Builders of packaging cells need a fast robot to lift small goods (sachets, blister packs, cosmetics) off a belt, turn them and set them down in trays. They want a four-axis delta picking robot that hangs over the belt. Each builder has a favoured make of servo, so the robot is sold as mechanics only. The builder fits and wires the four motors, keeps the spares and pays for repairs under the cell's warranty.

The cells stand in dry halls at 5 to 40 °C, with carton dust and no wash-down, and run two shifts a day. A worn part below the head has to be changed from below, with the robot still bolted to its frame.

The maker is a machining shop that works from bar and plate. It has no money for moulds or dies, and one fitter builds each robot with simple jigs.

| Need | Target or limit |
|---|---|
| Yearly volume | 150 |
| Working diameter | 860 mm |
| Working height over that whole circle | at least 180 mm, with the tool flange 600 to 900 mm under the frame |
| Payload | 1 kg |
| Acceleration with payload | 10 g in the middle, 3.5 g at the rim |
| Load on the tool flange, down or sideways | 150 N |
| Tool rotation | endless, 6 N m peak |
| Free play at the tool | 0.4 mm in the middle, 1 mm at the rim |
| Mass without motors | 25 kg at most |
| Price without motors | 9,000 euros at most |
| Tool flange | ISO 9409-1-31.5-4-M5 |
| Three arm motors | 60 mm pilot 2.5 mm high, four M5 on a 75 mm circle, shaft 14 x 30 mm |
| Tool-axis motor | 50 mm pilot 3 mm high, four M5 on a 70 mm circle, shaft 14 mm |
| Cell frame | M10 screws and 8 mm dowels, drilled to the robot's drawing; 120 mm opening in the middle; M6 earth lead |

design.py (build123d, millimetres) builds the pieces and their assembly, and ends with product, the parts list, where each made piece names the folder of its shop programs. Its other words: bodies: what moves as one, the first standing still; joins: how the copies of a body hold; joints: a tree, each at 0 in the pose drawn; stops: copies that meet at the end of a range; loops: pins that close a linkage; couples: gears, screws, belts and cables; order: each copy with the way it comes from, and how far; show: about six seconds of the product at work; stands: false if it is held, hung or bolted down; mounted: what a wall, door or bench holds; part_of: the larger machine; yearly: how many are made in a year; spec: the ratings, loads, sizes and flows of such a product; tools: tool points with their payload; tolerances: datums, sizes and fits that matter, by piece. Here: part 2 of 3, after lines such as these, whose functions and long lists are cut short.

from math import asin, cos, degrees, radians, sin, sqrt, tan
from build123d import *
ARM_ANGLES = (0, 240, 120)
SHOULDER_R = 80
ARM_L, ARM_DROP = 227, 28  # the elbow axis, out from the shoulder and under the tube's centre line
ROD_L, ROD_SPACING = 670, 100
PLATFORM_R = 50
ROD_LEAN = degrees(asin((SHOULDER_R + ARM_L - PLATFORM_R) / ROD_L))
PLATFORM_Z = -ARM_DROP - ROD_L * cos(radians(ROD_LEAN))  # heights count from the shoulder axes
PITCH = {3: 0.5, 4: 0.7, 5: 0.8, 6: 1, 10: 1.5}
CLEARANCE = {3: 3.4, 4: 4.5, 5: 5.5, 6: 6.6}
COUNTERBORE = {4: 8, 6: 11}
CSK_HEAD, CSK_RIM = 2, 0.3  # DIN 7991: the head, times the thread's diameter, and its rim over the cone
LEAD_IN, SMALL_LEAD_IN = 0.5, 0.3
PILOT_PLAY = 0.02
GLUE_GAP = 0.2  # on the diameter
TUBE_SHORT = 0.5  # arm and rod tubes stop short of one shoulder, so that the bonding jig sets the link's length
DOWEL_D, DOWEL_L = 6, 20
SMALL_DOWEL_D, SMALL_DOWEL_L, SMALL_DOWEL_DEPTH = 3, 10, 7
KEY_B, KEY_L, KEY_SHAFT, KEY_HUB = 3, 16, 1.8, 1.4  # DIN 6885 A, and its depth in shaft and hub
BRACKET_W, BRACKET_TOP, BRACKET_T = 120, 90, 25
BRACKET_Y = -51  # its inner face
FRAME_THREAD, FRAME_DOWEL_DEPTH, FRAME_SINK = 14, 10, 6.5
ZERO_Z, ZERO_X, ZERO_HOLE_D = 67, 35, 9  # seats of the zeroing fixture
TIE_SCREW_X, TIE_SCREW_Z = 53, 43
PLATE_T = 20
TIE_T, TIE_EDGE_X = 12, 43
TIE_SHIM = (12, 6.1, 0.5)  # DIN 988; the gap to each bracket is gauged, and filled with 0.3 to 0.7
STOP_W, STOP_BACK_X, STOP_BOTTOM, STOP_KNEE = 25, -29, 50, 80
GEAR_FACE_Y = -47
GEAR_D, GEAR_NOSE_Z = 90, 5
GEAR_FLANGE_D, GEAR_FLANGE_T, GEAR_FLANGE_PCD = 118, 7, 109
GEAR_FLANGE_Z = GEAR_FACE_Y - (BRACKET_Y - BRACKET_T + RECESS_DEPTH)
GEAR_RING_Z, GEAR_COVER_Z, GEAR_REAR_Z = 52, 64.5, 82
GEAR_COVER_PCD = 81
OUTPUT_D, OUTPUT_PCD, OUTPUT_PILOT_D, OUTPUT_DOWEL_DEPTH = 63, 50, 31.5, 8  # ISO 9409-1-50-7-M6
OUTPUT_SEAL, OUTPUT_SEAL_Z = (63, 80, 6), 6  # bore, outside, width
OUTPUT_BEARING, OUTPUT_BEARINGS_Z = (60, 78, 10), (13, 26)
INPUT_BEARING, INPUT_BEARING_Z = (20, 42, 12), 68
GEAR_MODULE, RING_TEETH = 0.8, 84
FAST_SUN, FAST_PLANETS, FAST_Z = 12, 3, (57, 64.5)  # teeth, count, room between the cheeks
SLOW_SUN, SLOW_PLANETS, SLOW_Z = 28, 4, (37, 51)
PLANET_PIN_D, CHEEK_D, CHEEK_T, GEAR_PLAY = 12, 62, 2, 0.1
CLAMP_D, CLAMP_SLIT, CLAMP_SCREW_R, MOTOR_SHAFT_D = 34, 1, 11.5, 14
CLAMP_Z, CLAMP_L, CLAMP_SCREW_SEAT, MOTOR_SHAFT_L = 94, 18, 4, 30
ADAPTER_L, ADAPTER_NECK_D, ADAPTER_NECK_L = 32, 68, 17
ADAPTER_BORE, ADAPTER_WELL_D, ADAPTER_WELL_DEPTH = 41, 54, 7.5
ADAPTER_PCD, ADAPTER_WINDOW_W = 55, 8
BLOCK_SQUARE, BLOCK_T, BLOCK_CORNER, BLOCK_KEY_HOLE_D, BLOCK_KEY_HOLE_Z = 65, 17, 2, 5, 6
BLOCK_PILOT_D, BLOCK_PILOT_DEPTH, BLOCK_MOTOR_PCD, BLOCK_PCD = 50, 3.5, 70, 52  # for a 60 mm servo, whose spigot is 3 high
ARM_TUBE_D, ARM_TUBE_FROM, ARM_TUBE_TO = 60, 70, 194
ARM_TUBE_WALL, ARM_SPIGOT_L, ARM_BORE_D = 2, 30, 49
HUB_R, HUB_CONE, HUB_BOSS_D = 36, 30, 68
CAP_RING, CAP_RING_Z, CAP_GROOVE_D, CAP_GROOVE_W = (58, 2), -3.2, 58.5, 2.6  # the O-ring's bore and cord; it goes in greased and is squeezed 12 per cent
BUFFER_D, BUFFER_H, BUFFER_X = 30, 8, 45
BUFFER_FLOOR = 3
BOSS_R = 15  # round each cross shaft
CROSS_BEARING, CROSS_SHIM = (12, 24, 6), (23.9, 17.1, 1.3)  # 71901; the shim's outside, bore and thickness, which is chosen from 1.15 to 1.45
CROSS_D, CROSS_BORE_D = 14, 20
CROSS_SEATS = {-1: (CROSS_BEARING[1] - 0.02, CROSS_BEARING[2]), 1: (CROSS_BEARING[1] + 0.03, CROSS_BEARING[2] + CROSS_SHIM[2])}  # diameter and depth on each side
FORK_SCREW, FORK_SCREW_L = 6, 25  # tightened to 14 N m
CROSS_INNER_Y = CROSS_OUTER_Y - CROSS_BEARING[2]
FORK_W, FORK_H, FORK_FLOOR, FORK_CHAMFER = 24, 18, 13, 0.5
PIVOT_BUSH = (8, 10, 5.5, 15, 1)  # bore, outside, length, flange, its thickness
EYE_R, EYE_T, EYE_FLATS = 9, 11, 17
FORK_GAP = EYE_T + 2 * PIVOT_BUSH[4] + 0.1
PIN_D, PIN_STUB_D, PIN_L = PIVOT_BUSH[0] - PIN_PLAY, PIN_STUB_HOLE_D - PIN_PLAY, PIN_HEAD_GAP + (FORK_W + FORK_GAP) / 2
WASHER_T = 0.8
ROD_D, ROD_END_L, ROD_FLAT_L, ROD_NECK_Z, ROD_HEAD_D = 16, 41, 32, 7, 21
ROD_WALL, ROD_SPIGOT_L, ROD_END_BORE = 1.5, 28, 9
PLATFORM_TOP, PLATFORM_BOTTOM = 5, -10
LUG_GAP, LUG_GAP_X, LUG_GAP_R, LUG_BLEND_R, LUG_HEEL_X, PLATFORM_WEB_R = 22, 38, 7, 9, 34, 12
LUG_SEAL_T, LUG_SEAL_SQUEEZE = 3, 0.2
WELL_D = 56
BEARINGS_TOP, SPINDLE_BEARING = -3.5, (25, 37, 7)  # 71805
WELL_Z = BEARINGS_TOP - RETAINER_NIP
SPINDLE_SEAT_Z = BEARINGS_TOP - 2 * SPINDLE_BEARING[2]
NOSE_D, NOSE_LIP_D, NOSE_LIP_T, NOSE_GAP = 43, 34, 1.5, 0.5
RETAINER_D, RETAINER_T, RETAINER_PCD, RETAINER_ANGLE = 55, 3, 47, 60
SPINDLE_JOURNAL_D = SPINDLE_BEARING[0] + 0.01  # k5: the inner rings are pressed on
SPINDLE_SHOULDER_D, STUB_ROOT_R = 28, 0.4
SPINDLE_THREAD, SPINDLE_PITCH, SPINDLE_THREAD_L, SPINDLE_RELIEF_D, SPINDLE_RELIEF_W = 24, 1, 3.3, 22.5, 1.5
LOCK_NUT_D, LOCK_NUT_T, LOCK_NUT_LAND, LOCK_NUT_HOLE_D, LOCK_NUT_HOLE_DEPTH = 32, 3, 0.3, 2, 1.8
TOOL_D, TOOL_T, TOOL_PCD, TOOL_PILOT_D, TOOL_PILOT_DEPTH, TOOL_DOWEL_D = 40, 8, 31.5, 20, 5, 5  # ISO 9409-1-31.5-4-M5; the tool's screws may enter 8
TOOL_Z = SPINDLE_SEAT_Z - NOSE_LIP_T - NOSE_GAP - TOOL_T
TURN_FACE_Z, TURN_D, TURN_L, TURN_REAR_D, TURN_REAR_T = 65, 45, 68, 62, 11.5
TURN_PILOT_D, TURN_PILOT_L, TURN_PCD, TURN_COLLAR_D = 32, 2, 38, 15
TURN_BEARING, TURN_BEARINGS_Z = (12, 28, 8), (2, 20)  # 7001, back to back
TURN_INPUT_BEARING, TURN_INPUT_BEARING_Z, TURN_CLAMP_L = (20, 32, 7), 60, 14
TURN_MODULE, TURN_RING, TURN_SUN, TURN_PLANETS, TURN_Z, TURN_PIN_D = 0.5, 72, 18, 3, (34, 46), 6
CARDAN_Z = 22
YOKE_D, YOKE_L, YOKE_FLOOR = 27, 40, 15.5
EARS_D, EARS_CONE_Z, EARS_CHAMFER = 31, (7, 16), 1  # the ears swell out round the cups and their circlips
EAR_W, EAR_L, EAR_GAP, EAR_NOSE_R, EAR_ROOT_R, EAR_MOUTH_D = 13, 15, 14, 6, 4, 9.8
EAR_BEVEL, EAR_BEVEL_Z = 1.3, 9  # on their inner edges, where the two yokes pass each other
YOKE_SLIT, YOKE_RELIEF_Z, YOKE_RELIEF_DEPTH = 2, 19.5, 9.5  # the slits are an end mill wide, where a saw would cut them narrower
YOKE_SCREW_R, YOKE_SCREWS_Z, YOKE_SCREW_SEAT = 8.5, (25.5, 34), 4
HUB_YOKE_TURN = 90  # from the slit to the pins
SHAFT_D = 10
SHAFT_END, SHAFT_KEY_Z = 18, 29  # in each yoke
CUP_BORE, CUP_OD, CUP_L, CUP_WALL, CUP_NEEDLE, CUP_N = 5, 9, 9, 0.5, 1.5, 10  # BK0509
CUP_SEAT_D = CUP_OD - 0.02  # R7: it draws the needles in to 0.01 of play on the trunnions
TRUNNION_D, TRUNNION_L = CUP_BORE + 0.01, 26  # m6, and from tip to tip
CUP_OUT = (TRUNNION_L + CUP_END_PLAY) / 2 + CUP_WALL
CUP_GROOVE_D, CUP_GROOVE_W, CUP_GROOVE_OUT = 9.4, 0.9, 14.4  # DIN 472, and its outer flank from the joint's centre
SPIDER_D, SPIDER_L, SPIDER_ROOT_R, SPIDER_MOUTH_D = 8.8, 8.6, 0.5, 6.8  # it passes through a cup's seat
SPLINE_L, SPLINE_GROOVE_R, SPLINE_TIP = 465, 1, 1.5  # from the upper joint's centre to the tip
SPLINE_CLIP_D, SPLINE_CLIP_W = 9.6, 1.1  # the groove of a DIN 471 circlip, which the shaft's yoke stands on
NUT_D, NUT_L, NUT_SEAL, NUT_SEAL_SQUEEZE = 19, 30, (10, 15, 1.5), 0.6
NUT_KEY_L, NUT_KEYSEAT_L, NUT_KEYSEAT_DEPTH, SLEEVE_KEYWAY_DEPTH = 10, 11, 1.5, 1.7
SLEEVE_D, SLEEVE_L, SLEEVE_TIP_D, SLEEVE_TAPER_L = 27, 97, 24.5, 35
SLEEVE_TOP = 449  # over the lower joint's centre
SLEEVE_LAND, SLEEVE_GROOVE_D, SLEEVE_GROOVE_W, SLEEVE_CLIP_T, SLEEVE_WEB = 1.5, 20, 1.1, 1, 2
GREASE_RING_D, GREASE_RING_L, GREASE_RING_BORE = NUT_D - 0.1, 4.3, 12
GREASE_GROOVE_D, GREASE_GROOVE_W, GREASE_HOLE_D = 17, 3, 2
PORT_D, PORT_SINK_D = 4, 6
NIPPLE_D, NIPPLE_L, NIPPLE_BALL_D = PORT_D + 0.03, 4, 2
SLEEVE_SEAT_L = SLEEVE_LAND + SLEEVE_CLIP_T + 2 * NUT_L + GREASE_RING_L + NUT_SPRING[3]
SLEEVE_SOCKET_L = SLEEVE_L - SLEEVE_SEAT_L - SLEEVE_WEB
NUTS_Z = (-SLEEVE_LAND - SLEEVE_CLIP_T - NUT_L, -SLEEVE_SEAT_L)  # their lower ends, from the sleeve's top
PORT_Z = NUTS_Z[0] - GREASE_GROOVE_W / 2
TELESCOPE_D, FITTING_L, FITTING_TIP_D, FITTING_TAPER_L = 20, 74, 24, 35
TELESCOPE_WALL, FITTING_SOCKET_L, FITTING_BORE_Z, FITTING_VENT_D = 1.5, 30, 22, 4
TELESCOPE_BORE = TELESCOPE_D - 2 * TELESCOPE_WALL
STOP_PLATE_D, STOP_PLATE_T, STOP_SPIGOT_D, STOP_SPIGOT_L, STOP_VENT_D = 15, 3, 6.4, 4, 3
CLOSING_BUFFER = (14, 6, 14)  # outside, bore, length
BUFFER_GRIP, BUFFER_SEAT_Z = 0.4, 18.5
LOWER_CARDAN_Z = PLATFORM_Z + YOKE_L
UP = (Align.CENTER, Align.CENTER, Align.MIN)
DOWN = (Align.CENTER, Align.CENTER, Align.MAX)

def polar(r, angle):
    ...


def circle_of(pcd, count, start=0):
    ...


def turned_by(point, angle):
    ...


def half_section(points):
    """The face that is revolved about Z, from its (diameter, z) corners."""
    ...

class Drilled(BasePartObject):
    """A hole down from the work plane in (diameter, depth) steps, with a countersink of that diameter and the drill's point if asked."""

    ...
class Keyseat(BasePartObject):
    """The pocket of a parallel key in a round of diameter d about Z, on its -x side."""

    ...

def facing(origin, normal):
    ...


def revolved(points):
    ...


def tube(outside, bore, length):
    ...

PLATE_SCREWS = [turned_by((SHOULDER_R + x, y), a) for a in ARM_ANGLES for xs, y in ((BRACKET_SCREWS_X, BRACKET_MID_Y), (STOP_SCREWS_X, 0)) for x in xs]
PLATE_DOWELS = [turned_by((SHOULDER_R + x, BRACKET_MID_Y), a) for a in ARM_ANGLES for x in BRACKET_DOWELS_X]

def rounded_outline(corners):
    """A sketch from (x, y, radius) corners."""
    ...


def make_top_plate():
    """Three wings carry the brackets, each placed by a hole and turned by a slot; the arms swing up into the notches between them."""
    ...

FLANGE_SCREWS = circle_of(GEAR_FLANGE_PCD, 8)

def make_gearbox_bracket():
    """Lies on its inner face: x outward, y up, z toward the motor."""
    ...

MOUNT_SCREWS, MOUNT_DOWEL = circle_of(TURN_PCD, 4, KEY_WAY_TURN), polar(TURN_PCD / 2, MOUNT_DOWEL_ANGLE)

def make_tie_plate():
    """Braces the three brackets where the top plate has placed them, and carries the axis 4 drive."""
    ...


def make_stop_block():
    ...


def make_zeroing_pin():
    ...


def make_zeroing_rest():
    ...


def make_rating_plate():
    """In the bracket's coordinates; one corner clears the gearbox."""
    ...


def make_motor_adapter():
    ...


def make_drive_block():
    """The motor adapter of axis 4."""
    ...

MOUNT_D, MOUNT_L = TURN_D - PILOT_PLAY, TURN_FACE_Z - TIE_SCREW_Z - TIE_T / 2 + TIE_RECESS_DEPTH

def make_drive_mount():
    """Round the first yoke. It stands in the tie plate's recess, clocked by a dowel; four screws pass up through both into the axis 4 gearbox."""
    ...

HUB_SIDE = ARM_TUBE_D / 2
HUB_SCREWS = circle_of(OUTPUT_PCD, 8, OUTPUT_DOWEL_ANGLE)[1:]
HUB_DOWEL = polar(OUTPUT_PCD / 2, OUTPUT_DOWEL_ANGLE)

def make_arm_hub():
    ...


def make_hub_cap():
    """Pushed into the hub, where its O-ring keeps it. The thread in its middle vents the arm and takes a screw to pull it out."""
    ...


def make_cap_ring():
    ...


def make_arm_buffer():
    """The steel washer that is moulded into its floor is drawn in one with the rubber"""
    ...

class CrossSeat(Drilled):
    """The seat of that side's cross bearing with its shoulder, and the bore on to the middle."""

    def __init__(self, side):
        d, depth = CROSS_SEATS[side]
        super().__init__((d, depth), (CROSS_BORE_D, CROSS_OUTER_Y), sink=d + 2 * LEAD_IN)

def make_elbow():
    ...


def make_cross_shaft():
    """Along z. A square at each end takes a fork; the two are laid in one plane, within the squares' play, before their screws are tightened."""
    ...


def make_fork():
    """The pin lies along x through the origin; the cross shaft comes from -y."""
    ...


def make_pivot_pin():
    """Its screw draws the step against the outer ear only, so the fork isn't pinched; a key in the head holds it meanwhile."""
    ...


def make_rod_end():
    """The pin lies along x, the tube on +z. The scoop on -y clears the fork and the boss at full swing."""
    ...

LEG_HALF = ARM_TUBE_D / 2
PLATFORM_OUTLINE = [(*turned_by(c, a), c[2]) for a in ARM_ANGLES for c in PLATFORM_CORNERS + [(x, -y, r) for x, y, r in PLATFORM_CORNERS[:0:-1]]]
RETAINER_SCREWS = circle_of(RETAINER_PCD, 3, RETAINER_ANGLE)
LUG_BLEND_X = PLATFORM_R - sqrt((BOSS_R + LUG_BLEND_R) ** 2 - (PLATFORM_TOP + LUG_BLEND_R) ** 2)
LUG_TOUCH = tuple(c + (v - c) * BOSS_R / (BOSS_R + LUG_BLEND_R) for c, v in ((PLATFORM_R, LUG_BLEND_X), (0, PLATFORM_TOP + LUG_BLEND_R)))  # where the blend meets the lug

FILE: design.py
def make_platform():
    with BuildPart() as platform:
        with BuildSketch(Plane.XZ):  # one leg from the side
            with BuildLine():
                Polyline((PLATFORM_R, -BOSS_R), (LUG_HEEL_X, -BOSS_R), (LUG_HEEL_X, PLATFORM_BOTTOM), (0, PLATFORM_BOTTOM), (0, PLATFORM_TOP), (LUG_BLEND_X, PLATFORM_TOP))
                TangentArc((LUG_BLEND_X, PLATFORM_TOP), LUG_TOUCH, tangent=(1, 0))
                ThreePointArc(LUG_TOUCH, (PLATFORM_R + BOSS_R, 0), (PLATFORM_R, -BOSS_R))
            make_face()
        leg = extrude(amount=LEG_HALF + 1, both=True, mode=Mode.PRIVATE)
        with PolarLocations(0, 3):
            add(leg)
        with BuildSketch(Plane.XY.offset(PLATFORM_BOTTOM)):  # webs between the legs
            RegularPolygon(LUG_BLEND_X - 1, 3, major_radius=False, rotation=60)
        extrude(amount=PLATFORM_TOP - PLATFORM_BOTTOM)
        extrude(rounded_outline(PLATFORM_OUTLINE), 2 * BOSS_R, both=True, mode=Mode.INTERSECT)
        with Locations((0, 0, SPINDLE_SEAT_Z - NOSE_LIP_T)):
            Cylinder(NOSE_D / 2, PLATFORM_BOTTOM - SPINDLE_SEAT_Z + NOSE_LIP_T, align=UP)
        with Locations((0, 0, PLATFORM_TOP)):
            Drilled((WELL_D, PLATFORM_TOP - WELL_Z))
        with Locations((0, 0, WELL_Z)):
            Drilled((SPINDLE_BEARING[1], WELL_Z - SPINDLE_SEAT_Z), (NOSE_LIP_D, 2 * BOSS_R), sink=SPINDLE_BEARING[1] + 2 * LEAD_IN)
            with Locations(*RETAINER_SCREWS):
                Drilled((3, WELL_Z - PLATFORM_BOTTOM))
        for side in CROSS_SEATS:
            with Locations(*[facing((*turned_by((PLATFORM_R, side * LEG_HALF), a), 0), (*polar(side, a + 90), 0)) for a in ARM_ANGLES]):
                CrossSeat(side)
    return platform.part


def make_lug_seal():
    """Its back is z = 0. Drawn as sold, a little into the bore and the shaft."""
    outside, lip = CROSS_BORE_D + LUG_SEAL_SQUEEZE, CROSS_D - LUG_SEAL_SQUEEZE
    return revolved([(lip + 2, 0), (outside, 0), (outside, LUG_SEAL_T), (outside - 2, LUG_SEAL_T), (outside - 2, 1.2), (lip + 2.5, 1.2), (lip + 1, LUG_SEAL_T - 0.5), (lip, LUG_SEAL_T - 1)])


def make_bearing_retainer():
    with BuildPart() as ring:
        with BuildSketch():
            Circle(RETAINER_D / 2)
            Circle(NOSE_LIP_D / 2, mode=Mode.SUBTRACT)
            with Locations(*RETAINER_SCREWS):
                Circle(CLEARANCE[3] / 2, mode=Mode.SUBTRACT)
        extrude(amount=RETAINER_T)
    return ring.part


STUB_D, STUB_L = SHAFT_D - PILOT_PLAY, YOKE_L - SHAFT_END
SPINDLE_JOURNAL_TOP = -SPINDLE_THREAD_L - SPINDLE_RELIEF_W
TOOL_SCREWS, TOOL_DOWEL = circle_of(TOOL_PCD, 4, 45), polar(TOOL_PCD / 2, 180)


def make_tool_spindle():
    """z = 0 is the face that the lower yoke stands on."""
    with BuildPart() as spindle:
        with Locations((0, 0, TOOL_Z)):
            Cylinder(TOOL_D / 2, TOOL_T, align=UP)
            Cylinder(SPINDLE_SHOULDER_D / 2, SPINDLE_SEAT_Z - TOOL_Z, align=UP)
            Cylinder(SPINDLE_JOURNAL_D / 2, SPINDLE_JOURNAL_TOP - TOOL_Z, align=UP)
        chamfer(spindle.edges().sort_by(Axis.Z)[-1], SMALL_LEAD_IN)
        Cylinder(SPINDLE_RELIEF_D / 2, -SPINDLE_JOURNAL_TOP, align=DOWN)
        Cylinder(SPINDLE_THREAD / 2, SPINDLE_THREAD_L, align=DOWN)
        chamfer(spindle.edges().sort_by(Axis.Z)[-1], LEAD_IN)
        Cylinder(STUB_D / 2, STUB_L, align=UP)
        chamfer(spindle.edges().sort_by(Axis.Z)[-1], LEAD_IN)
        fillet(spindle.edges().filter_by(GeomType.CIRCLE).filter_by_position(Axis.Z, -0.1, 0.1).sort_by(SortBy.RADIUS)[0], STUB_ROOT_R)
        with Locations((0, 0, YOKE_L - SHAFT_KEY_Z)):
            Keyseat(SHAFT_D)
        with Locations(facing((0, 0, TOOL_Z), (0, 0, -1))):
            Drilled((TOOL_PILOT_D, TOOL_PILOT_DEPTH), sink=TOOL_PILOT_D + 2 * LEAD_IN)
        with Locations(*[(*p, SPINDLE_SEAT_Z) for p in TOOL_SCREWS]):  # the holes run out through the shoulder's rim
            Drilled((5, SPINDLE_SEAT_Z - TOOL_Z))
        with Locations((*TOOL_DOWEL, SPINDLE_SEAT_Z)):
            Drilled((TOOL_DOWEL_D, SPINDLE_SEAT_Z - TOOL_Z))
    return spindle.part


LOCK_NUT_HOLES = circle_of((SPINDLE_THREAD + LOCK_NUT_D) / 2, 4)


def make_spindle_nut():
    """z = 0 is its land, which bears on the inner ring only. A pin socket turns it; it goes on with thread lock."""
    with BuildPart() as nut:
        Cylinder(SPINDLE_SHOULDER_D / 2, LOCK_NUT_LAND, align=UP)
        with Locations((0, 0, LOCK_NUT_T)):
            Cylinder(LOCK_NUT_D / 2, LOCK_NUT_T - LOCK_NUT_LAND, align=DOWN)
            Drilled((SPINDLE_THREAD, LOCK_NUT_T))
            with Locations(*LOCK_NUT_HOLES):
                Drilled((LOCK_NUT_HOLE_D, LOCK_NUT_HOLE_DEPTH), point=True)
    return nut.part


# ---------------------------------------------------------------- Cardan joints and telescope

def yoke_body(hub, turn=0):
    """Two ears, whose pins lie at that angle from x, on a round hub that ends in those (diameter, z) corners."""
    pins = Plane((0, 0, 0), x_dir=(*polar(1, turn + 90), 0), z_dir=(*polar(1, turn), 0))
    across = Plane((0, 0, 0), x_dir=(*polar(1, turn), 0), z_dir=(*polar(1, turn - 90), 0))
    length = hub[-1][1]
    with BuildPart() as yoke:
        revolve(half_section([(0, -EAR_W / 2), (EARS_D, -EAR_W / 2), *zip((EARS_D, YOKE_D), EARS_CONE_Z), *hub, (0, length)]), Axis.Z)
        chamfer(yoke.edges().sort_by(Axis.Z)[0], EARS_CHAMFER)
        with BuildSketch(across):
            with Locations((0, YOKE_FLOOR)):
                RectangleRounded(EAR_GAP, 2 * YOKE_D, EAR_ROOT_R, align=(Align.CENTER, Align.MAX))
        extrude(amount=YOKE_D, both=True, mode=Mode.SUBTRACT)
        with BuildSketch(pins) as ear:
            RectangleRounded(EAR_W, EAR_W, EAR_NOSE_R)
            Rectangle(EAR_W, EAR_L, align=(Align.CENTER, Align.MIN))
            with Locations((0, EAR_L)):
                Rectangle(2 * YOKE_D, length, align=(Align.CENTER, Align.MIN))
            fillet([v for v in ear.vertices() if abs(v.Y - EAR_L) < 0.01 and abs(v.X) < EAR_W], EAR_ROOT_R)
        extrude(amount=YOKE_D, both=True, mode=Mode.INTERSECT)
        with Locations(*[Pos(0, 0, EAR_BEVEL_Z) * Rot(0, 0, a) for a in (45, -45)]):
            Box(EARS_D, sqrt(2) * ((EAR_GAP - EAR_W) / 2 + EAR_BEVEL), YOKE_L, align=DOWN, mode=Mode.SUBTRACT)
        with Locations(*[facing((*polar(side * EARS_D / 2, turn), 0), (*polar(side, turn), 0)) for side in (-1, 1)]):
            Drilled((CUP_SEAT_D, EARS_D / 2), sink=EAR_MOUTH_D)
            with Locations((0, 0, CUP_GROOVE_OUT - EARS_D / 2)):
                Drilled((CUP_GROOVE_D, CUP_GROOVE_W))
    return yoke.part


def clamp_yoke(turn, lead_in):
    """The slit lies on +x and the keyway opposite; two screws from +y draw the slit shut."""
    with BuildPart() as yoke:
        add(yoke_body([(YOKE_D, YOKE_L)], turn))
        with Locations((0, 0, YOKE_L)):
            Drilled((SHAFT_D, YOKE_L), sink=SHAFT_D + 2 * lead_in)
            Box(SHAFT_D / 2 + KEY_HUB, KEY_B, YOKE_L - EAR_W / 2, align=(Align.MAX, Align.CENTER, Align.MAX), mode=Mode.SUBTRACT)
            Box(YOKE_D, YOKE_SLIT, YOKE_L - YOKE_RELIEF_Z, align=(Align.MIN, Align.CENTER, Align.MAX), mode=Mode.SUBTRACT)
        with Locations((YOKE_D / 2, 0, YOKE_RELIEF_Z)):
            Box(2 * YOKE_RELIEF_DEPTH, YOKE_D, YOKE_SLIT, mode=Mode.SUBTRACT)
        with BuildSketch(Plane.XZ.offset(-YOKE_SCREW_SEAT)):  # the screws' seat is open to the side
            with Locations((YOKE_SCREW_R - COUNTERBORE[4] / 2, YOKE_SCREWS_Z[0] - COUNTERBORE[4] / 2)):
                RectangleRounded(YOKE_D, YOKE_SCREWS_Z[1] - YOKE_SCREWS_Z[0] + COUNTERBORE[4], COUNTERBORE[4] / 2, align=(Align.MIN, Align.MIN))
        extrude(amount=-YOKE_D, mode=Mode.SUBTRACT)
        with Locations(*[facing((YOKE_SCREW_R, YOKE_SCREW_SEAT, z), (0, 1, 0)) for z in YOKE_SCREWS_Z]):
            Drilled((CLEARANCE[4], YOKE_SCREW_SEAT), (4, YOKE_D))
    return yoke.part


def make_hub_yoke():
    """On the gearbox's shaft and on the tool spindle, against a shoulder of each."""
    return clamp_yoke(HUB_YOKE_TURN, LEAD_IN)


def make_shaft_yoke():
    """On the spline shaft, against its circlip."""
    return clamp_yoke(0, SMALL_LEAD_IN)


SOCKET_D, BUFFER_SEAT_D = TELESCOPE_D + GLUE_GAP, CLOSING_BUFFER[0] - BUFFER_GRIP


def make_lower_fitting():
    with BuildPart() as fitting:
        add(yoke_body([(YOKE_D, FITTING_L - FITTING_TAPER_L), (FITTING_TIP_D, FITTING_L)]))
        with Locations((0, 0, FITTING_L)):
            Drilled((SOCKET_D, FITTING_SOCKET_L), (TELESCOPE_BORE, FITTING_L - FITTING_BORE_Z), sink=SOCKET_D + 2 * LEAD_IN, point=True)
            Drilled((BUFFER_SEAT_D, FITTING_L - BUFFER_SEAT_Z), (FITTING_VENT_D, FITTING_L))
    return fitting.part


def make_spider():
    """Two trunnions along z; one hardened pin, pressed right through along y, makes the other two. The cups shut all four in."""
    with BuildPart() as spider:
        Cylinder(SPIDER_D / 2, SPIDER_L)
        Cylinder(TRUNNION_D / 2, TRUNNION_L)
        rims = spider.edges().filter_by(GeomType.CIRCLE).group_by(SortBy.RADIUS)[0].sort_by(Axis.Z)
        fillet(rims[1:3], SPIDER_ROOT_R)
        chamfer([spider.edges().sort_by(Axis.Z)[end] for end in (0, -1)], SMALL_LEAD_IN)
        with Locations(*[facing((0, side * SPIDER_D / 2, 0), (0, side, 0)) for side in (-1, 1)]):
            Drilled((CUP_BORE, SPIDER_D / 2), sink=SPIDER_MOUTH_D)
    return spider.part


def make_telescope_sleeve():
    """z = 0 is its top. A web parts the two spline nuts from the tube, which is bonded into its lower end. Spare grease leaves along the keyway."""
    with BuildPart() as sleeve:
        revolve(half_section([(0, 0), (SLEEVE_D, 0), (SLEEVE_D, SLEEVE_TAPER_L - SLEEVE_L), (SLEEVE_TIP_D, -SLEEVE_L), (0, -SLEEVE_L)]), Axis.Z)
        Drilled((NUT_D, SLEEVE_SEAT_L), (TELESCOPE_BORE, SLEEVE_L), sink=NUT_D + 2 * LEAD_IN)
        with Locations(facing((0, 0, -SLEEVE_L), (0, 0, -1))):
            Drilled((SOCKET_D, SLEEVE_SOCKET_L), sink=SOCKET_D + 2 * LEAD_IN)
        with Locations((0, 0, -SLEEVE_LAND)):
            Drilled((SLEEVE_GROOVE_D, SLEEVE_GROOVE_W))
        Box(KEY_B, NUT_D / 2 + SLEEVE_KEYWAY_DEPTH, SLEEVE_L, align=(Align.CENTER, Align.MIN, Align.MAX), mode=Mode.SUBTRACT)
        with Locations(facing((0, -SLEEVE_D / 2, PORT_Z), (0, -1, 0))):
            Drilled((PORT_D, SLEEVE_D / 2), sink=PORT_SINK_D)
    return sleeve.part


def make_grease_ring():
    """z = 0 is its top. It parts the nuts, and leads the grease round its neck and through two holes to the shaft."""
    with BuildPart() as ring:
        revolve(half_section([
            (GREASE_RING_BORE, 0), (GREASE_GROOVE_D, 0), (GREASE_GROOVE_D, -GREASE_GROOVE_W), (GREASE_RING_D, -GREASE_GROOVE_W),
            (GREASE_RING_D, -GREASE_RING_L), (GREASE_RING_BORE, -GREASE_RING_L)]), Axis.Z)
        with Locations(facing((0, -NUT_D / 2, -GREASE_GROOVE_W / 2), (0, -1, 0))):
            Drilled((GREASE_HOLE_D, NUT_D))
    return ring.part


def make_stop_plate():
    """z = 0 lies on the closing buffer, which grips its spigot. It spreads the push of the spline shaft's tip over the rubber."""
    with BuildPart() as plate:
        Cylinder(STOP_SPIGOT_D / 2, STOP_SPIGOT_L, align=DOWN)
        Cylinder(STOP_PLATE_D / 2, STOP_PLATE_T, align=UP)
        chamfer([plate.edges().sort_by(Axis.Z)[end] for end in (0, -1)], SMALL_LEAD_IN)
        with Locations((0, 0, STOP_PLATE_T)):
            Drilled((STOP_VENT_D, STOP_SPIGOT_L + STOP_PLATE_T))
    return plate.part


# ---------------------------------------------------------------- Bought units: ball spline

def spline_section(d, groove_r):
    """The shaft with its two ball grooves."""
    with BuildSketch() as section:
        Circle(d / 2)
        with Locations((-SHAFT_D / 2, 0), (SHAFT_D / 2, 0)):
            Circle(groove_r, mode=Mode.SUBTRACT)
    return section.sketch


def make_spline_shaft():
    """Bought to length, with a keyseat and a circlip's groove at the top. Its tip hangs free in the tube, and at 15 g bends 1.6 of the 3.5 round it."""
    with BuildPart() as shaft:
        with Locations((0, 0, -SHAFT_END)):
            Cylinder(STUB_D / 2, SPLINE_L - SHAFT_END, align=DOWN)
        chamfer(shaft.edges().sort_by(Axis.Z)[-1], LEAD_IN)
        chamfer(shaft.edges().sort_by(Axis.Z)[0], SPLINE_TIP)
        extrude(spline_section(SHAFT_D, SPLINE_GROOVE_R), -SPLINE_L, mode=Mode.INTERSECT)
        with Locations((0, 0, -SHAFT_KEY_Z)):
            Keyseat(SHAFT_D)
        with Locations((0, 0, -YOKE_L - SPLINE_CLIP_W)):
            add(tube(YOKE_D, SPLINE_CLIP_D, SPLINE_CLIP_W), mode=Mode.SUBTRACT)
    return shaft.part


def make_spline_nut():
    """The seal lies in its upper end. Its two rows of balls, which retainers keep in when the shaft is out, are drawn as ridges"""
    with BuildPart() as nut:
        Cylinder(NUT_D / 2, NUT_L)
        chamfer(nut.edges().filter_by(GeomType.CIRCLE), 0.3)
        extrude(spline_section(SHAFT_D + 0.04, SPLINE_GROOVE_R - 0.03), NUT_L, both=True, mode=Mode.SUBTRACT)
        with Locations((0, 0, NUT_L / 2)):
            Drilled(NUT_SEAL[1:])
        with Locations(Rot(0, 0, -90)):
            Keyseat(NUT_D, NUT_KEYSEAT_L, NUT_KEYSEAT_DEPTH)
    return nut.part


def make_spline_seal():
    return tube(NUT_SEAL[1] + NUT_SEAL_SQUEEZE, NUT_SEAL[0], NUT_SEAL[2])


def make_grease_nipple():
    """Drawn with its way open; a sprung ball shuts it"""
    return revolved([(NIPPLE_BALL_D, -NIPPLE_L), (NIPPLE_D - 2 * SMALL_LEAD_IN, -NIPPLE_L), (NIPPLE_D, SMALL_LEAD_IN - NIPPLE_L), (NIPPLE_D, 0), (NIPPLE_BALL_D, 0)])


# ---------------------------------------------------------------- Bought units: planetary gearboxes

# Gears are drawn at their pitch circles, without teeth, needle rollers or retaining rings
def stage(module, ring, sun):
    """Pitch diameters of ring, sun and planet, and of the planets' circle."""
    return module * ring, module * sun, module * (ring - sun) / 2, module * (ring + sun) / 2


RING_D, FAST_SUN_D, FAST_PLANET_D, FAST_PCD = stage(GEAR_MODULE, RING_TEETH, FAST_SUN)
_, SLOW_SUN_D, SLOW_PLANET_D, SLOW_PCD = stage(GEAR_MODULE, RING_TEETH, SLOW_SUN)
TURN_RING_D, TURN_SUN_D, TURN_PLANET_D, TURN_PLANET_PCD = stage(TURN_MODULE, TURN_RING, TURN_SUN)
COVER_SCREWS = circle_of(GEAR_COVER_PCD, 8, 22.5)
GEAR_SEAM = 0.3
SUN_PILOT_D, SUN_PILOT_L = 10, 8


def ring_of(bearing, outer):
    """One ring of a ball bearing (bore, outside, width). Balls, cage and seals count with the outer one"""
    bore, outside, width = bearing
    race = bore + (outside - bore) / 3
    return tube(outside, race, width) if outer else tube(race - 0.2, bore, width)


def make_gearbox_housing():
    (_, seat, width), (front, back) = OUTPUT_BEARING, OUTPUT_BEARINGS_Z
    flange_top = GEAR_FLANGE_Z + GEAR_FLANGE_T
    with BuildPart() as housing:
        revolve(half_section([
            (OUTPUT_SEAL[1], GEAR_NOSE_Z), (GEAR_D - 2, GEAR_NOSE_Z), (GEAR_D - PILOT_PLAY, GEAR_NOSE_Z + 1), (GEAR_D - PILOT_PLAY, GEAR_FLANGE_Z),
            (GEAR_FLANGE_D, GEAR_FLANGE_Z), (GEAR_FLANGE_D, flange_top), (GEAR_D, flange_top), (GEAR_D, GEAR_RING_Z - GEAR_SEAM), (GEAR_D - 2 * GEAR_SEAM, GEAR_RING_Z),
            (RING_D, GEAR_RING_Z), (RING_D, SLOW_Z[0] + 1), (seat, SLOW_Z[0] + 1), (seat, back), (seat - 6, back), (seat - 6, front + width), (seat, front + width),
            (seat, OUTPUT_SEAL_Z + OUTPUT_SEAL[2]), (OUTPUT_SEAL[1], OUTPUT_SEAL_Z + OUTPUT_SEAL[2])]), Axis.Z)
        with Locations(*[(*p, flange_top) for p in FLANGE_SCREWS]):
            Drilled((CLEARANCE[5], GEAR_FLANGE_T))
        with Locations(*[(*p, GEAR_RING_Z) for p in COVER_SCREWS]):
            Drilled((4, 12))
    return housing.part


def make_gearbox_ring_gear():
    with BuildPart() as ring:
        with BuildSketch(Plane.XY.offset(GEAR_RING_Z)):
            Circle(GEAR_D / 2)
            Circle(RING_D / 2, mode=Mode.SUBTRACT)
            with Locations(*COVER_SCREWS):
                Circle(CLEARANCE[4] / 2, mode=Mode.SUBTRACT)
        extrude(amount=GEAR_COVER_Z - GEAR_RING_Z)
        chamfer(ring.edges().filter_by(GeomType.CIRCLE).group_by(SortBy.RADIUS)[-1], GEAR_SEAM)
    return ring.part


def make_gearbox_cover():
    _, seat, width = INPUT_BEARING
    pilot, room = ADAPTER_BORE - PILOT_PLAY, FAST_Z[1] + CHEEK_T + 0.5
    with BuildPart() as cover:
        revolve(half_section([
            (RING_D, GEAR_COVER_Z), (GEAR_D, GEAR_COVER_Z), (GEAR_D, GEAR_REAR_Z - 1), (GEAR_D - 2, GEAR_REAR_Z), (pilot, GEAR_REAR_Z), (pilot, GEAR_REAR_Z + 2),
            (seat - 6, GEAR_REAR_Z + 2), (seat - 6, INPUT_BEARING_Z + width), (seat, INPUT_BEARING_Z + width), (seat, room), (RING_D, room)]), Axis.Z)
        with Locations((0, 0, GEAR_REAR_Z)):
            with Locations(*COVER_SCREWS):
                Drilled((CLEARANCE[4], GEAR_REAR_Z))
            with Locations(*circle_of(ADAPTER_PCD, 4)):
                Drilled((4, 13))
    return cover.part


def planet_cage(pcd, count, room, pin_d, cheek_d, sun_d):
    """The planets' pins and the cheek behind them."""
    with BuildPart() as cage:
        with Locations(*[(*p, room[0]) for p in circle_of(pcd, count)]):
            Cylinder(pin_d / 2, room[1] - room[0], align=UP)
        with Locations((0, 0, room[1])):
            add(tube(cheek_d, sun_d + 2, CHEEK_T))
    return cage.part


def make_gearbox_output():
    """The output flange, in one with the slow stage's carrier."""
    (bore, _, width), (front, back) = OUTPUT_BEARING, OUTPUT_BEARINGS_Z
    with BuildPart() as output:
        revolve(half_section([(0, 0), (OUTPUT_D, 0), (OUTPUT_D, front), (bore, front), (bore, back + width), (OUTPUT_D, back + width), (OUTPUT_D, SLOW_Z[0]), (0, SLOW_Z[0])]), Axis.Z)
        add(planet_cage(SLOW_PCD, SLOW_PLANETS, SLOW_Z, PLANET_PIN_D, CHEEK_D, SLOW_SUN_D))
        with Locations((0, 0, SLOW_Z[0])):
            Drilled((SUN_PILOT_D + GEAR_PLAY, SUN_PILOT_L + GEAR_PLAY))
        with Locations(facing((0, 0, 0), (0, 0, -1))):
            Drilled((OUTPUT_PILOT_D, 6), sink=OUTPUT_PILOT_D + 2 * LEAD_IN)
        with Locations(*[(*p, 11) for p in HUB_SCREWS]):
            Drilled((6, 11))
        with Locations((*HUB_DOWEL, OUTPUT_DOWEL_DEPTH)):
            Drilled((DOWEL_D, OUTPUT_DOWEL_DEPTH))
    return output.part


def make_gearbox_carrier():
    """The fast stage's carrier, in one with the slow stage's sun."""
    plate = SLOW_Z[1] + CHEEK_T + 0.5
    with BuildPart() as carrier:
        revolve(half_section([
            (0, SLOW_Z[0] - SUN_PILOT_L), (SUN_PILOT_D, SLOW_Z[0] - SUN_PILOT_L), (SUN_PILOT_D, SLOW_Z[0] + GEAR_PLAY), (SLOW_SUN_D, SLOW_Z[0] + GEAR_PLAY),
            (SLOW_SUN_D, plate), (CHEEK_D, plate), (CHEEK_D, FAST_Z[0]), (0, FAST_Z[0])]), Axis.Z)
        add(planet_cage(FAST_PCD, FAST_PLANETS, FAST_Z, PLANET_PIN_D, CHEEK_D, FAST_SUN_D))
    return carrier.part


def planet(d, pin_d, room):
    with BuildPart() as wheel:
        with Locations((0, 0, room[0] + GEAR_PLAY)):
            add(tube(d - GEAR_PLAY, pin_d + GEAR_PLAY, room[1] - room[0] - 2 * GEAR_PLAY))
    return wheel.part


def input_shaft(sun_d, sun_z, bearing, bearing_z, clamp_z, clamp_l):
    """Sun pinion, journal and the slotted hub that clamps the motor's shaft."""
    bore, _, width = bearing
    start, end = clamp_z - clamp_l / 2, clamp_z + clamp_l / 2
    with BuildPart() as shaft:
        revolve(half_section([
            (0, sun_z + GEAR_PLAY), (sun_d, sun_z + GEAR_PLAY), (sun_d, bearing_z - 1), (bore + 3, bearing_z - 1), (bore + 3, bearing_z), (bore, bearing_z), (bore, bearing_z + width),
            (bore + 3, bearing_z + width), (bore + 3, start), (CLAMP_D, start), (CLAMP_D, end), (0, end)]), Axis.Z)
        with Locations((0, 0, end)):
            Drilled((MOTOR_SHAFT_D, MOTOR_SHAFT_L), sink=MOTOR_SHAFT_D + 2 * LEAD_IN)
            Box(CLAMP_SLIT, CLAMP_D, clamp_l + 2, align=(Align.CENTER, Align.MIN, Align.MAX), mode=Mode.SUBTRACT)
        with Locations(facing((CLAMP_D / 2, CLAMP_SCREW_R, clamp_z), (1, 0, 0))):
            Drilled((9, CLAMP_D / 2 - CLAMP_SCREW_SEAT), (CLEARANCE[5], CLAMP_D / 2), (5, CLAMP_D))
    return shaft.part


def make_gearbox_input():
    return input_shaft(FAST_SUN_D, FAST_Z[0], INPUT_BEARING, INPUT_BEARING_Z, CLAMP_Z, CLAMP_L)

TURN_TOP = TURN_L + TURN_REAR_T
TURN_CLAMP_Z = TURN_TOP + BLOCK_KEY_HOLE_Z


def make_axis_4_input():
    return input_shaft(TURN_SUN_D, TURN_Z[0], TURN_INPUT_BEARING, TURN_INPUT_BEARING_Z, TURN_CLAMP_Z, TURN_CLAMP_L)


def make_axis_4_housing():
    (bore, seat, width), (front, back) = TURN_BEARING, TURN_BEARINGS_Z
    _, rear_seat, rear_width = TURN_INPUT_BEARING
    pilot, rear_pilot, rear = TURN_PILOT_D - PILOT_PLAY, ADAPTER_BORE - PILOT_PLAY, TURN_INPUT_BEARING_Z + rear_width
    with BuildPart() as housing:
        revolve(half_section([
            (bore + 7, -TURN_PILOT_L), (pilot, -TURN_PILOT_L), (pilot, 0), (TURN_D, 0), (TURN_D, TURN_L), (TURN_REAR_D, TURN_L), (TURN_REAR_D, TURN_TOP),
            (rear_pilot, TURN_TOP), (rear_pilot, TURN_TOP + 1.5), (CLAMP_D + 4, TURN_TOP + 1.5), (CLAMP_D + 4, TURN_L + 5), (rear_seat - 4, TURN_L + 5), (rear_seat - 4, rear),
            (rear_seat, rear), (rear_seat, TURN_Z[1] + 4), (TURN_RING_D, TURN_Z[1] + 4), (TURN_RING_D, back + width), (seat, back + width), (seat, back),
            (seat - 4, back), (seat - 4, front + width), (seat, front + width), (seat, front), (bore + 7, front)]), Axis.Z)
        with Locations(*[(*p, 9) for p in MOUNT_SCREWS]):
            Drilled((3, 9))
        with Locations(*[(*p, TURN_TOP) for p in circle_of(BLOCK_PCD, 4)]):
            Drilled((4, 9))
    return housing.part


def make_axis_4_output():
    """The keyed output shaft, in one with the carrier. Its collar lies between the yoke and the front bearing."""
    (bore, _, width), (front, back) = TURN_BEARING, TURN_BEARINGS_Z
    centre, cheek = CARDAN_Z - TURN_FACE_Z, TURN_RING_D - 3
    with BuildPart() as output:
        revolve(half_section([
            (0, centre + SHAFT_END), (STUB_D - 2 * LEAD_IN, centre + SHAFT_END), (STUB_D, centre + SHAFT_END + LEAD_IN), (STUB_D, centre + YOKE_L), (TURN_COLLAR_D, centre + YOKE_L),
            (TURN_COLLAR_D, front), (bore, front), (bore, back + width), (bore + 4, back + width), (bore + 4, back + width + 1), (cheek, back + width + 1), (cheek, TURN_Z[0]), (0, TURN_Z[0])]), Axis.Z)
        add(planet_cage(TURN_PLANET_PCD, TURN_PLANETS, TURN_Z, TURN_PIN_D, cheek, TURN_SUN_D))
        with Locations((0, 0, centre + SHAFT_KEY_Z)):
            Keyseat(SHAFT_D)
    return output.part


# ---------------------------------------------------------------- Standard parts

HEX_KEY = {3: 2.5, 4: 3, 5: 4, 6: 5}
CAP_HEAD = {3: 5.5, 4: 7, 5: 8.5, 6: 10}


def screw(size, length, head, socket):
    """head: its (diameter, z) corners from the shank upward."""
    top = head[-1][1]
    with BuildPart() as piece:
        revolve(half_section([(0, -length), (size - 1.2 * PITCH[size], -length), (size, 0.6 * PITCH[size] - length), *head, (0, top)]), Axis.Z)
        with BuildSketch(Plane.XY.offset(top)):
            RegularPolygon(socket / 2, 6, major_radius=False)
        extrude(amount=-0.45 * size, mode=Mode.SUBTRACT)
    return piece.part


def cap_screw(size, length):
    """ISO 4762"""
    return screw(size, length, [(size, 0), (CAP_HEAD[size], 0), (CAP_HEAD[size], 0.9 * size), (0.9 * CAP_HEAD[size], size)], HEX_KEY[size])


def low_head_screw(size, length):
    """DIN 7984"""
    return screw(size, length, [(size, 0), (CAP_HEAD[size], 0), (CAP_HEAD[size], 0.6 * size), (0.9 * CAP_HEAD[size], 0.7 * size)], HEX_KEY[size - 1])


def button_screw(size, length):
    """ISO 7380"""
    d, k = 1.9 * size, 0.55 * size
    return screw(size, length, [(size, 0), (d, 0), (d, 0.15 * k), (0.9 * d, 0.4 * k), (0.42 * d, k)], HEX_KEY[size - 1])


def countersunk_screw(size, length):
    """DIN 7991; z = 0 is the top of its cone."""
    return screw(size, length - CSK_RIM, [(size, (1 - CSK_HEAD) * size / 2), (CSK_HEAD * size, 0), (CSK_HEAD * size, CSK_RIM)], HEX_KEY[size - 1])


def dowel(d, length):
    with BuildPart() as pin:
        Cylinder(d / 2, length, align=UP)
        chamfer(pin.edges().filter_by(GeomType.CIRCLE), d / 10)
    return pin.part


def make_pivot_bush():
    """The flange's underside is z = 0. Drawn as pressed into its H7 seat. The sprung lands in its bore, which grip the pin and follow its wear, are left out"""
    bore, outside, length, flange, t = PIVOT_BUSH
    return revolved([(bore, t - length), (outside - 0.6, t - length), (outside, t - length + LEAD_IN), (outside, 0), (flange, 0), (flange, t), (bore + 0.4, t), (bore, t - 0.2)])


def make_cross_bearing_outer():
    """Its two seals lie back from the rings' faces."""
    _, outside, width = CROSS_BEARING
    with BuildPart() as ring:
        add(ring_of(CROSS_BEARING, True))
        chamfer(ring.edges().filter_by(GeomType.CIRCLE).group_by(SortBy.RADIUS)[-1], SMALL_LEAD_IN)
        with Locations((0, 0, width), facing((0, 0, 0), (0, 0, -1))):
            Drilled((outside - 3, 0.3))
    return ring.part


def make_needle_cup():
    with BuildPart() as cup:
        Cylinder(CUP_OD / 2, CUP_L)
        fillet(cup.edges().filter_by(GeomType.CIRCLE), 0.8 * CUP_WALL)  # drawn and rolled over
        Cylinder(CUP_OD / 2 - CUP_WALL, CUP_L - 2 * CUP_WALL, mode=Mode.SUBTRACT)
        Cylinder(CUP_BORE / 2 + 0.2 * CUP_NEEDLE, CUP_L / 2, align=(Align.CENTER, Align.CENTER, Align.MIN), mode=Mode.SUBTRACT)  # open at the top alone
    return Pos(0, 0, CUP_L / 2) * cup.part


def make_needles():
    middle, room = (CUP_BORE + CUP_NEEDLE) / 2, CUP_L - 2 * CUP_WALL
    with BuildPart() as needles:
        Cylinder(middle + 0.25 * CUP_NEEDLE, room - 0.2)  # the cage
        Cylinder(middle - 0.2 * CUP_NEEDLE, room, mode=Mode.SUBTRACT)
        with PolarLocations(middle, CUP_N):
            Cylinder(CUP_NEEDLE / 2 - 0.01, room - 0.4 * CUP_NEEDLE - 0.6)
    return Pos(0, 0, CUP_L / 2) * needles.part


def parallel_key(length):
    with BuildPart() as key:
        with BuildSketch():
            SlotOverall(length, KEY_B)
        extrude(amount=KEY_B)
    return key.part


def circlip(groove, width, lug, gap, thickness, outward):
    """DIN 471 on a shaft (outward = 1) or DIN 472 in a bore (-1), as it lies in its groove."""
    r, eye = groove / 2, groove / 2 + outward * lug / 2
    with BuildPart() as ring:
        with BuildSketch():
            Circle(max(r, r + outward * width))
            Circle(min(r, r + outward * width), mode=Mode.SUBTRACT)
            Rectangle(gap + lug, 2 * groove, align=(Align.CENTER, Align.MAX), mode=Mode.SUBTRACT)
            with Locations(*[(side * (gap + lug) / 2, -sqrt(eye**2 - (gap + lug) ** 2 / 4)) for side in (-1, 1)]):
                Circle(0.49 * lug)
                Circle(lug / 4, mode=Mode.SUBTRACT)
        extrude(amount=thickness)
    return ring.part


def wave_washer(outside, bore, sheet, height):
    """Three waves, drawn at its fitted height over z = 0."""
    wave = (height - sheet) / 2
    rims = [Edge.make_spline([(*polar(d / 2, a), wave + wave * cos(radians(3 * a))) for a in range(0, 360, 10)], periodic=True) for d in (bore, outside)]
    with BuildPart() as washer:
        extrude(Face.make_surface_from_curves(*rims), amount=sheet, dir=(0, 0, 1))
    return washer.part


# ---------------------------------------------------------------- Places

def at(places, *spots):
    """Each spot in each place."""
    return [place * spot for place in places for spot in spots]


def on(points, z):
    return [Pos(*p, z) for p in points]


def key_seat(d, z, depth=KEY_SHAFT):
    return Location(Plane((depth - d / 2, 0, z), x_dir=(0, 0, 1), z_dir=(-1, 0, 0)))


TO_X, FROM_X, TO_Y, FROM_Y, FLIP = Rot(0, 90, 0), Rot(0, -90, 0), Rot(-90, 0, 0), Rot(90, 0, 0), Rot(180, 0, 0)  # where a piece's z points
SIDES = (FLIP, Location())  # the -y and the +y end of a cross shaft

SHOULDER_Z = -PLATFORM_Z - TOOL_Z  # the robot hangs: z = 0 is put at the tool flange, which works down to 58 under it
HEAD = Pos(0, 0, SHOULDER_Z)
ARMS = [HEAD * Rot(0, 0, a) * Pos(SHOULDER_R, 0, 0) for a in ARM_ANGLES]
BRACKETS = at(ARMS, Pos(0, BRACKET_Y, 0) * FROM_Y)
GEARBOXES = at(ARMS, Pos(0, GEAR_FACE_Y, 0) * FROM_Y)
PLATE = HEAD * Pos(0, 0, BRACKET_TOP)
TIE = HEAD * Pos(0, 0, TIE_SCREW_Z - TIE_T / 2)
PLATFORM = HEAD * Pos(0, 0, PLATFORM_Z)
CROSSES = at(ARMS, Pos(ARM_L, 0, -ARM_DROP) * Rot(0, ROD_LEAN, 0)) + [PLATFORM * Rot(0, 0, a) * Pos(PLATFORM_R, 0, 0) * Rot(0, ROD_LEAN, 0) for a in ARM_ANGLES]
CROSS_ENDS = at(CROSSES, *SIDES)  # 0 to 5 at the elbows, 6 to 11 at the platform
FORKS = at(CROSS_ENDS, Pos(0, ROD_SPACING / 2, 0))
ROD_ENDS = at(CROSSES[:3], Pos(0, -ROD_SPACING / 2, 0) * FLIP, Pos(0, ROD_SPACING / 2, 0) * Rot(0, 180, 0)) + at(CROSSES[3:], Pos(0, -ROD_SPACING / 2, 0) * Rot(0, 0, 180), Pos(0, ROD_SPACING / 2, 0))
TURN_GEARBOX = HEAD * Pos(0, 0, TURN_FACE_Z)
MOUNT = TURN_GEARBOX * Pos(0, 0, -MOUNT_L)
TURN_INPUT = TURN_GEARBOX * Rot(0, 0, -90)
UPPER_CARDAN, LOWER_CARDAN = HEAD * Pos(0, 0, CARDAN_Z), HEAD * Pos(0, 0, LOWER_CARDAN_Z)
YOKES = [UPPER_CARDAN, LOWER_CARDAN * Rot(0, 180, 0), UPPER_CARDAN * FLIP]  # on the gearbox, the spindle and the spline shaft
EARS = at([UPPER_CARDAN * Rot(0, 0, 90), UPPER_CARDAN, LOWER_CARDAN, LOWER_CARDAN * Rot(0, 0, 90)], TO_X, FROM_X)
CUPS = at(EARS, Pos(0, 0, CUP_OUT) * FLIP)
SLEEVE = LOWER_CARDAN * Pos(0, 0, SLEEVE_TOP)
NUTS = [SLEEVE * Pos(0, 0, NUTS_Z[0] + NUT_L / 2), SLEEVE * Pos(0, 0, NUTS_Z[1] + NUT_L / 2) * Rot(0, 180, 0)]
SPINDLE = PLATFORM * Rot(0, 0, 180)
CLAMP_SCREW = Pos(CLAMP_SCREW_SEAT, CLAMP_SCREW_R, 0) * TO_X


def copies(piece, places):
    return [place * piece for place in places]


if __name__ == "__main__":
    assembly = Compound(children=[
        PLATE * make_top_plate(),  # Top plate-1
        *copies(make_gearbox_bracket(), BRACKETS),  # Gearbox bracket
        TIE * make_tie_plate(),  # Tie plate-1
        *copies(make_stop_block(), at(ARMS, Pos(0, STOP_W / 2, 0) * FROM_Y)),  # Stop block
        *copies(cap_screw(6, 25), at([PLATE], *on(PLATE_SCREWS, PLATE_T - FRAME_SINK))),  # Frame screw, thread lock
        *copies(dowel(DOWEL_D, DOWEL_L), at([PLATE], *on(PLATE_DOWELS, -FRAME_DOWEL_DEPTH))),  # Frame dowel
        *copies(cap_screw(6, 30), at(BRACKETS, Pos(-TIE_SCREW_X, TIE_SCREW_Z, BRACKET_T - FRAME_SINK))),  # Tie screw, thread lock
        *copies(tube(*TIE_SHIM), at(BRACKETS, Pos(-TIE_SCREW_X, TIE_SCREW_Z, -TIE_SHIM[2]))),  # Tie shim
        *copies(make_zeroing_pin(), at(BRACKETS, Pos(-ZERO_X, ZERO_Z, 0) * FLIP)),  # Zeroing pin
        *copies(make_zeroing_rest(), at(BRACKETS, Pos(ZERO_X, ZERO_Z, 0) * FLIP)),  # Zeroing rest
        BRACKETS[0] * Pos(0, 0, BRACKET_T) * make_rating_plate(),  # Rating plate-1

        *copies(make_gearbox_housing(), GEARBOXES),  # Gearbox housing
        *copies(make_gearbox_ring_gear(), GEARBOXES),  # Gearbox ring gear
        *copies(make_gearbox_cover(), GEARBOXES),  # Gearbox cover
        *copies(make_gearbox_output(), GEARBOXES),  # Gearbox output flange
        *copies(make_gearbox_carrier(), GEARBOXES),  # Gearbox carrier
        *copies(make_gearbox_input(), GEARBOXES),  # Gearbox input hub
        *copies(planet(SLOW_PLANET_D, PLANET_PIN_D, SLOW_Z), at(GEARBOXES, *on(circle_of(SLOW_PCD, SLOW_PLANETS), 0))),  # Gearbox slow planet
        *copies(planet(FAST_PLANET_D, PLANET_PIN_D, FAST_Z), at(GEARBOXES, *on(circle_of(FAST_PCD, FAST_PLANETS), 0))),  # Gearbox fast planet
        *copies(ring_of(OUTPUT_BEARING, True), at(GEARBOXES, *[Pos(0, 0, z) for z in OUTPUT_BEARINGS_Z])),  # Output bearing outer ring
        *copies(ring_of(OUTPUT_BEARING, False), at(GEARBOXES, *[Pos(0, 0, z) for z in OUTPUT_BEARINGS_Z])),  # Output bearing inner ring
        *copies(ring_of(INPUT_BEARING, True), at(GEARBOXES, Pos(0, 0, INPUT_BEARING_Z))),  # Input bearing outer ring
        *copies(ring_of(INPUT_BEARING, False), at(GEARBOXES, Pos(0, 0, INPUT_BEARING_Z))),  # Input bearing inner ring
        *copies(tube(OUTPUT_SEAL[1], OUTPUT_SEAL[0], OUTPUT_SEAL[2]), at(GEARBOXES, Pos(0, 0, OUTPUT_SEAL_Z))),  # Output shaft seal
        *copies(cap_screw(4, 40), at(GEARBOXES, *on(COVER_SCREWS, GEAR_REAR_Z))),  # Gearbox cover screw
        *copies(cap_screw(5, 16), at(GEARBOXES, Pos(0, 0, CLAMP_Z) * CLAMP_SCREW) + [TURN_INPUT * Pos(0, 0, TURN_CLAMP_Z) * CLAMP_SCREW]),  # Motor clamp screw
        *copies(cap_screw(5, 20), at(GEARBOXES, *on(FLANGE_SCREWS, GEAR_FLANGE_Z + GEAR_FLANGE_T))),  # Gearbox flange screw, thread lock
        *copies(make_motor_adapter(), at(GEARBOXES, Pos(0, 0, GEAR_REAR_Z))),  # Motor adapter
        *copies(cap_screw(4, 35), at(GEARBOXES, *on(circle_of(ADAPTER_PCD, 4), GEAR_REAR_Z + ADAPTER_L - ADAPTER_WELL_DEPTH))),  # Adapter screw, thread lock

        *copies(make_arm_hub(), ARMS),  # Arm hub
        *copies(dowel(DOWEL_D, DOWEL_L), at(GEARBOXES, Pos(*HUB_DOWEL, OUTPUT_DOWEL_DEPTH - DOWEL_L))),  # Hub dowel
        *copies(cap_screw(6, 25), at(GEARBOXES, *[spot * FLIP for spot in on(HUB_SCREWS, GEAR_FACE_Y + HUB_SIDE)])),  # Hub screw, thread lock
        *copies(make_hub_cap(), at(ARMS, Pos(0, HUB_SIDE, 0) * TO_Y)),  # Hub cap
        *copies(make_cap_ring(), at(ARMS, Pos(0, HUB_SIDE + CAP_RING_Z, 0) * TO_Y)),  # Cap ring
        *copies(make_arm_buffer(), at(ARMS, Pos(BUFFER_X, 0, HUB_R))),  # Arm buffer
        *copies(button_screw(5, 12), at(ARMS, Pos(BUFFER_X, 0, HUB_R + BUFFER_FLOOR))),  # Buffer screw, thread lock
        *copies(tube(ARM_TUBE_D, ARM_TUBE_D - 2 * ARM_TUBE_WALL, ARM_TUBE_TO - ARM_TUBE_FROM - TUBE_SHORT), at(ARMS, Pos(ARM_TUBE_FROM, 0, 0) * TO_X)),  # Arm tube
        *copies(make_elbow(), at(ARMS, Pos(ARM_L, 0, 0))),  # Elbow

        *copies(make_cross_shaft(), at(CROSSES, TO_Y)),  # Cross shaft
        *copies(tube(*CROSS_SHIM), at(CROSSES, Pos(0, CROSS_INNER_Y - CROSS_SHIM[2], 0) * TO_Y)),  # Cross bearing shim
        *copies(make_cross_bearing_outer(), at(CROSS_ENDS, Pos(0, CROSS_INNER_Y, 0) * TO_Y)),  # Cross bearing outer ring
        *copies(ring_of(CROSS_BEARING, False), at(CROSS_ENDS, Pos(0, CROSS_INNER_Y, 0) * TO_Y)),  # Cross bearing inner ring
        *copies(make_lug_seal(), at(CROSS_ENDS[6:], Pos(0, LUG_GAP / 2, 0) * TO_Y)),  # Lug seal
        *copies(make_fork(), FORKS),  # Fork
        *copies(countersunk_screw(FORK_SCREW, FORK_SCREW_L), at(FORKS, Pos(0, -FORK_FLOOR, 0) * TO_Y)),  # Fork screw, thread lock
        *copies(make_pivot_pin(), at(FORKS, Pos(FORK_GAP / 2 - PIN_L, 0, 0) * FROM_X)),  # Pivot pin
        *copies(tube(9, 4.3, WASHER_T), at(FORKS, Pos(FORK_W / 2, 0, 0) * TO_X)),  # Pivot washer
        *copies(low_head_screw(4, 10), at(FORKS, Pos(FORK_W / 2 + WASHER_T, 0, 0) * TO_X)),  # Pivot screw, thread lock
        *copies(make_rod_end(), ROD_ENDS),  # Rod end
        *copies(make_pivot_bush(), at(ROD_ENDS, Pos(EYE_T / 2, 0, 0) * TO_X, Pos(-EYE_T / 2, 0, 0) * FROM_X)),  # Pivot bush
        *copies(tube(ROD_D, ROD_D - 2 * ROD_WALL, ROD_L - 2 * ROD_END_L - TUBE_SHORT), at(ROD_ENDS[:6], Pos(0, 0, ROD_END_L))),  # Rod tube

        PLATFORM * make_platform(),  # Platform-1
        *copies(ring_of(SPINDLE_BEARING, True), at([PLATFORM], Pos(0, 0, SPINDLE_SEAT_Z), Pos(0, 0, BEARINGS_TOP - SPINDLE_BEARING[2]))),  # Spindle bearing outer ring
        *copies(ring_of(SPINDLE_BEARING, False), at([PLATFORM], Pos(0, 0, SPINDLE_SEAT_Z), Pos(0, 0, BEARINGS_TOP - SPINDLE_BEARING[2]))),  # Spindle bearing inner ring
        PLATFORM * Pos(0, 0, BEARINGS_TOP) * make_bearing_retainer(),  # Bearing retainer-1
        *copies(cap_screw(3, 10), at([PLATFORM], *on(RETAINER_SCREWS, BEARINGS_TOP + RETAINER_T))),  # Retainer screw, thread lock
        SPINDLE * make_tool_spindle(),  # Tool spindle-1
        SPINDLE * Pos(0, 0, BEARINGS_TOP) * make_spindle_nut(),  # Spindle nut-1

        MOUNT * make_drive_mount(),  # Drive mount-1
        MOUNT * Pos(*MOUNT_DOWEL, -SMALL_DOWEL_L / 2) * dowel(SMALL_DOWEL_D, SMALL_DOWEL_L),  # Mount dowel-1
        *copies(cap_screw(3, 35), at(at([TIE], *on(MOUNT_SCREWS, 0)), FLIP)),  # Mount screw, thread lock
        TURN_GEARBOX * make_axis_4_housing(),  # Axis 4 gearbox housing-1
        TURN_GEARBOX * make_axis_4_output(),  # Axis 4 output shaft-1
        TURN_INPUT * make_axis_4_input(),  # Axis 4 input hub-1
        *copies(planet(TURN_PLANET_D, TURN_PIN_D, TURN_Z), at([TURN_GEARBOX], *on(circle_of(TURN_PLANET_PCD, TURN_PLANETS), 0))),  # Axis 4 planet
        *copies(ring_of(TURN_BEARING, True), at([TURN_GEARBOX], *[Pos(0, 0, z) for z in TURN_BEARINGS_Z])),  # Axis 4 output bearing outer ring
        *copies(ring_of(TURN_BEARING, False), at([TURN_GEARBOX], *[Pos(0, 0, z) for z in TURN_BEARINGS_Z])),  # Axis 4 output bearing inner ring
        TURN_GEARBOX * Pos(0, 0, TURN_INPUT_BEARING_Z) * ring_of(TURN_INPUT_BEARING, True),  # Axis 4 input bearing outer ring-1
        TURN_GEARBOX * Pos(0, 0, TURN_INPUT_BEARING_Z) * ring_of(TURN_INPUT_BEARING, False),  # Axis 4 input bearing inner ring-1
        TURN_GEARBOX * Pos(0, 0, TURN_TOP) * make_drive_block(),  # Drive block-1
        *copies(cap_screw(4, 16), at([TURN_GEARBOX], *on(circle_of(BLOCK_PCD, 4), TURN_TOP + BLOCK_T - ADAPTER_WELL_DEPTH))),  # Block screw, thread lock

        *copies(make_hub_yoke(), YOKES[:2]),  # Hub yoke
        YOKES[2] * make_shaft_yoke(),  # Shaft yoke-1
        *copies(button_screw(4, 12), at(YOKES, *[Pos(YOKE_SCREW_R, YOKE_SCREW_SEAT, z) * TO_Y for z in YOKE_SCREWS_Z])),  # Yoke screw, thread lock
        *copies(parallel_key(KEY_L), at(YOKES, key_seat(SHAFT_D, SHAFT_KEY_Z))),  # Key
        *copies(parallel_key(NUT_KEY_L), at(NUTS, Rot(0, 0, -90) * key_seat(NUT_D, 0, NUT_KEYSEAT_DEPTH))),  # Nut key
        *copies(make_spider(), at([UPPER_CARDAN, LOWER_CARDAN], TO_X)),  # Spider
        *copies(dowel(TRUNNION_D, TRUNNION_L), at([UPPER_CARDAN, LOWER_CARDAN], Pos(0, -TRUNNION_L / 2, 0) * TO_Y)),  # Trunnion pin
        *copies(make_needle_cup(), CUPS),  # Cardan bearing cup
        *copies(make_needles(), CUPS),  # Cardan bearing needles
        *copies(circlip(CUP_GROOVE_D, 1.3, 2.5, 2.4, 0.8, -1), at(EARS, Pos(0, 0, CUP_OUT))),  # Cup circlip
        UPPER_CARDAN * make_spline_shaft(),  # Spline shaft-1
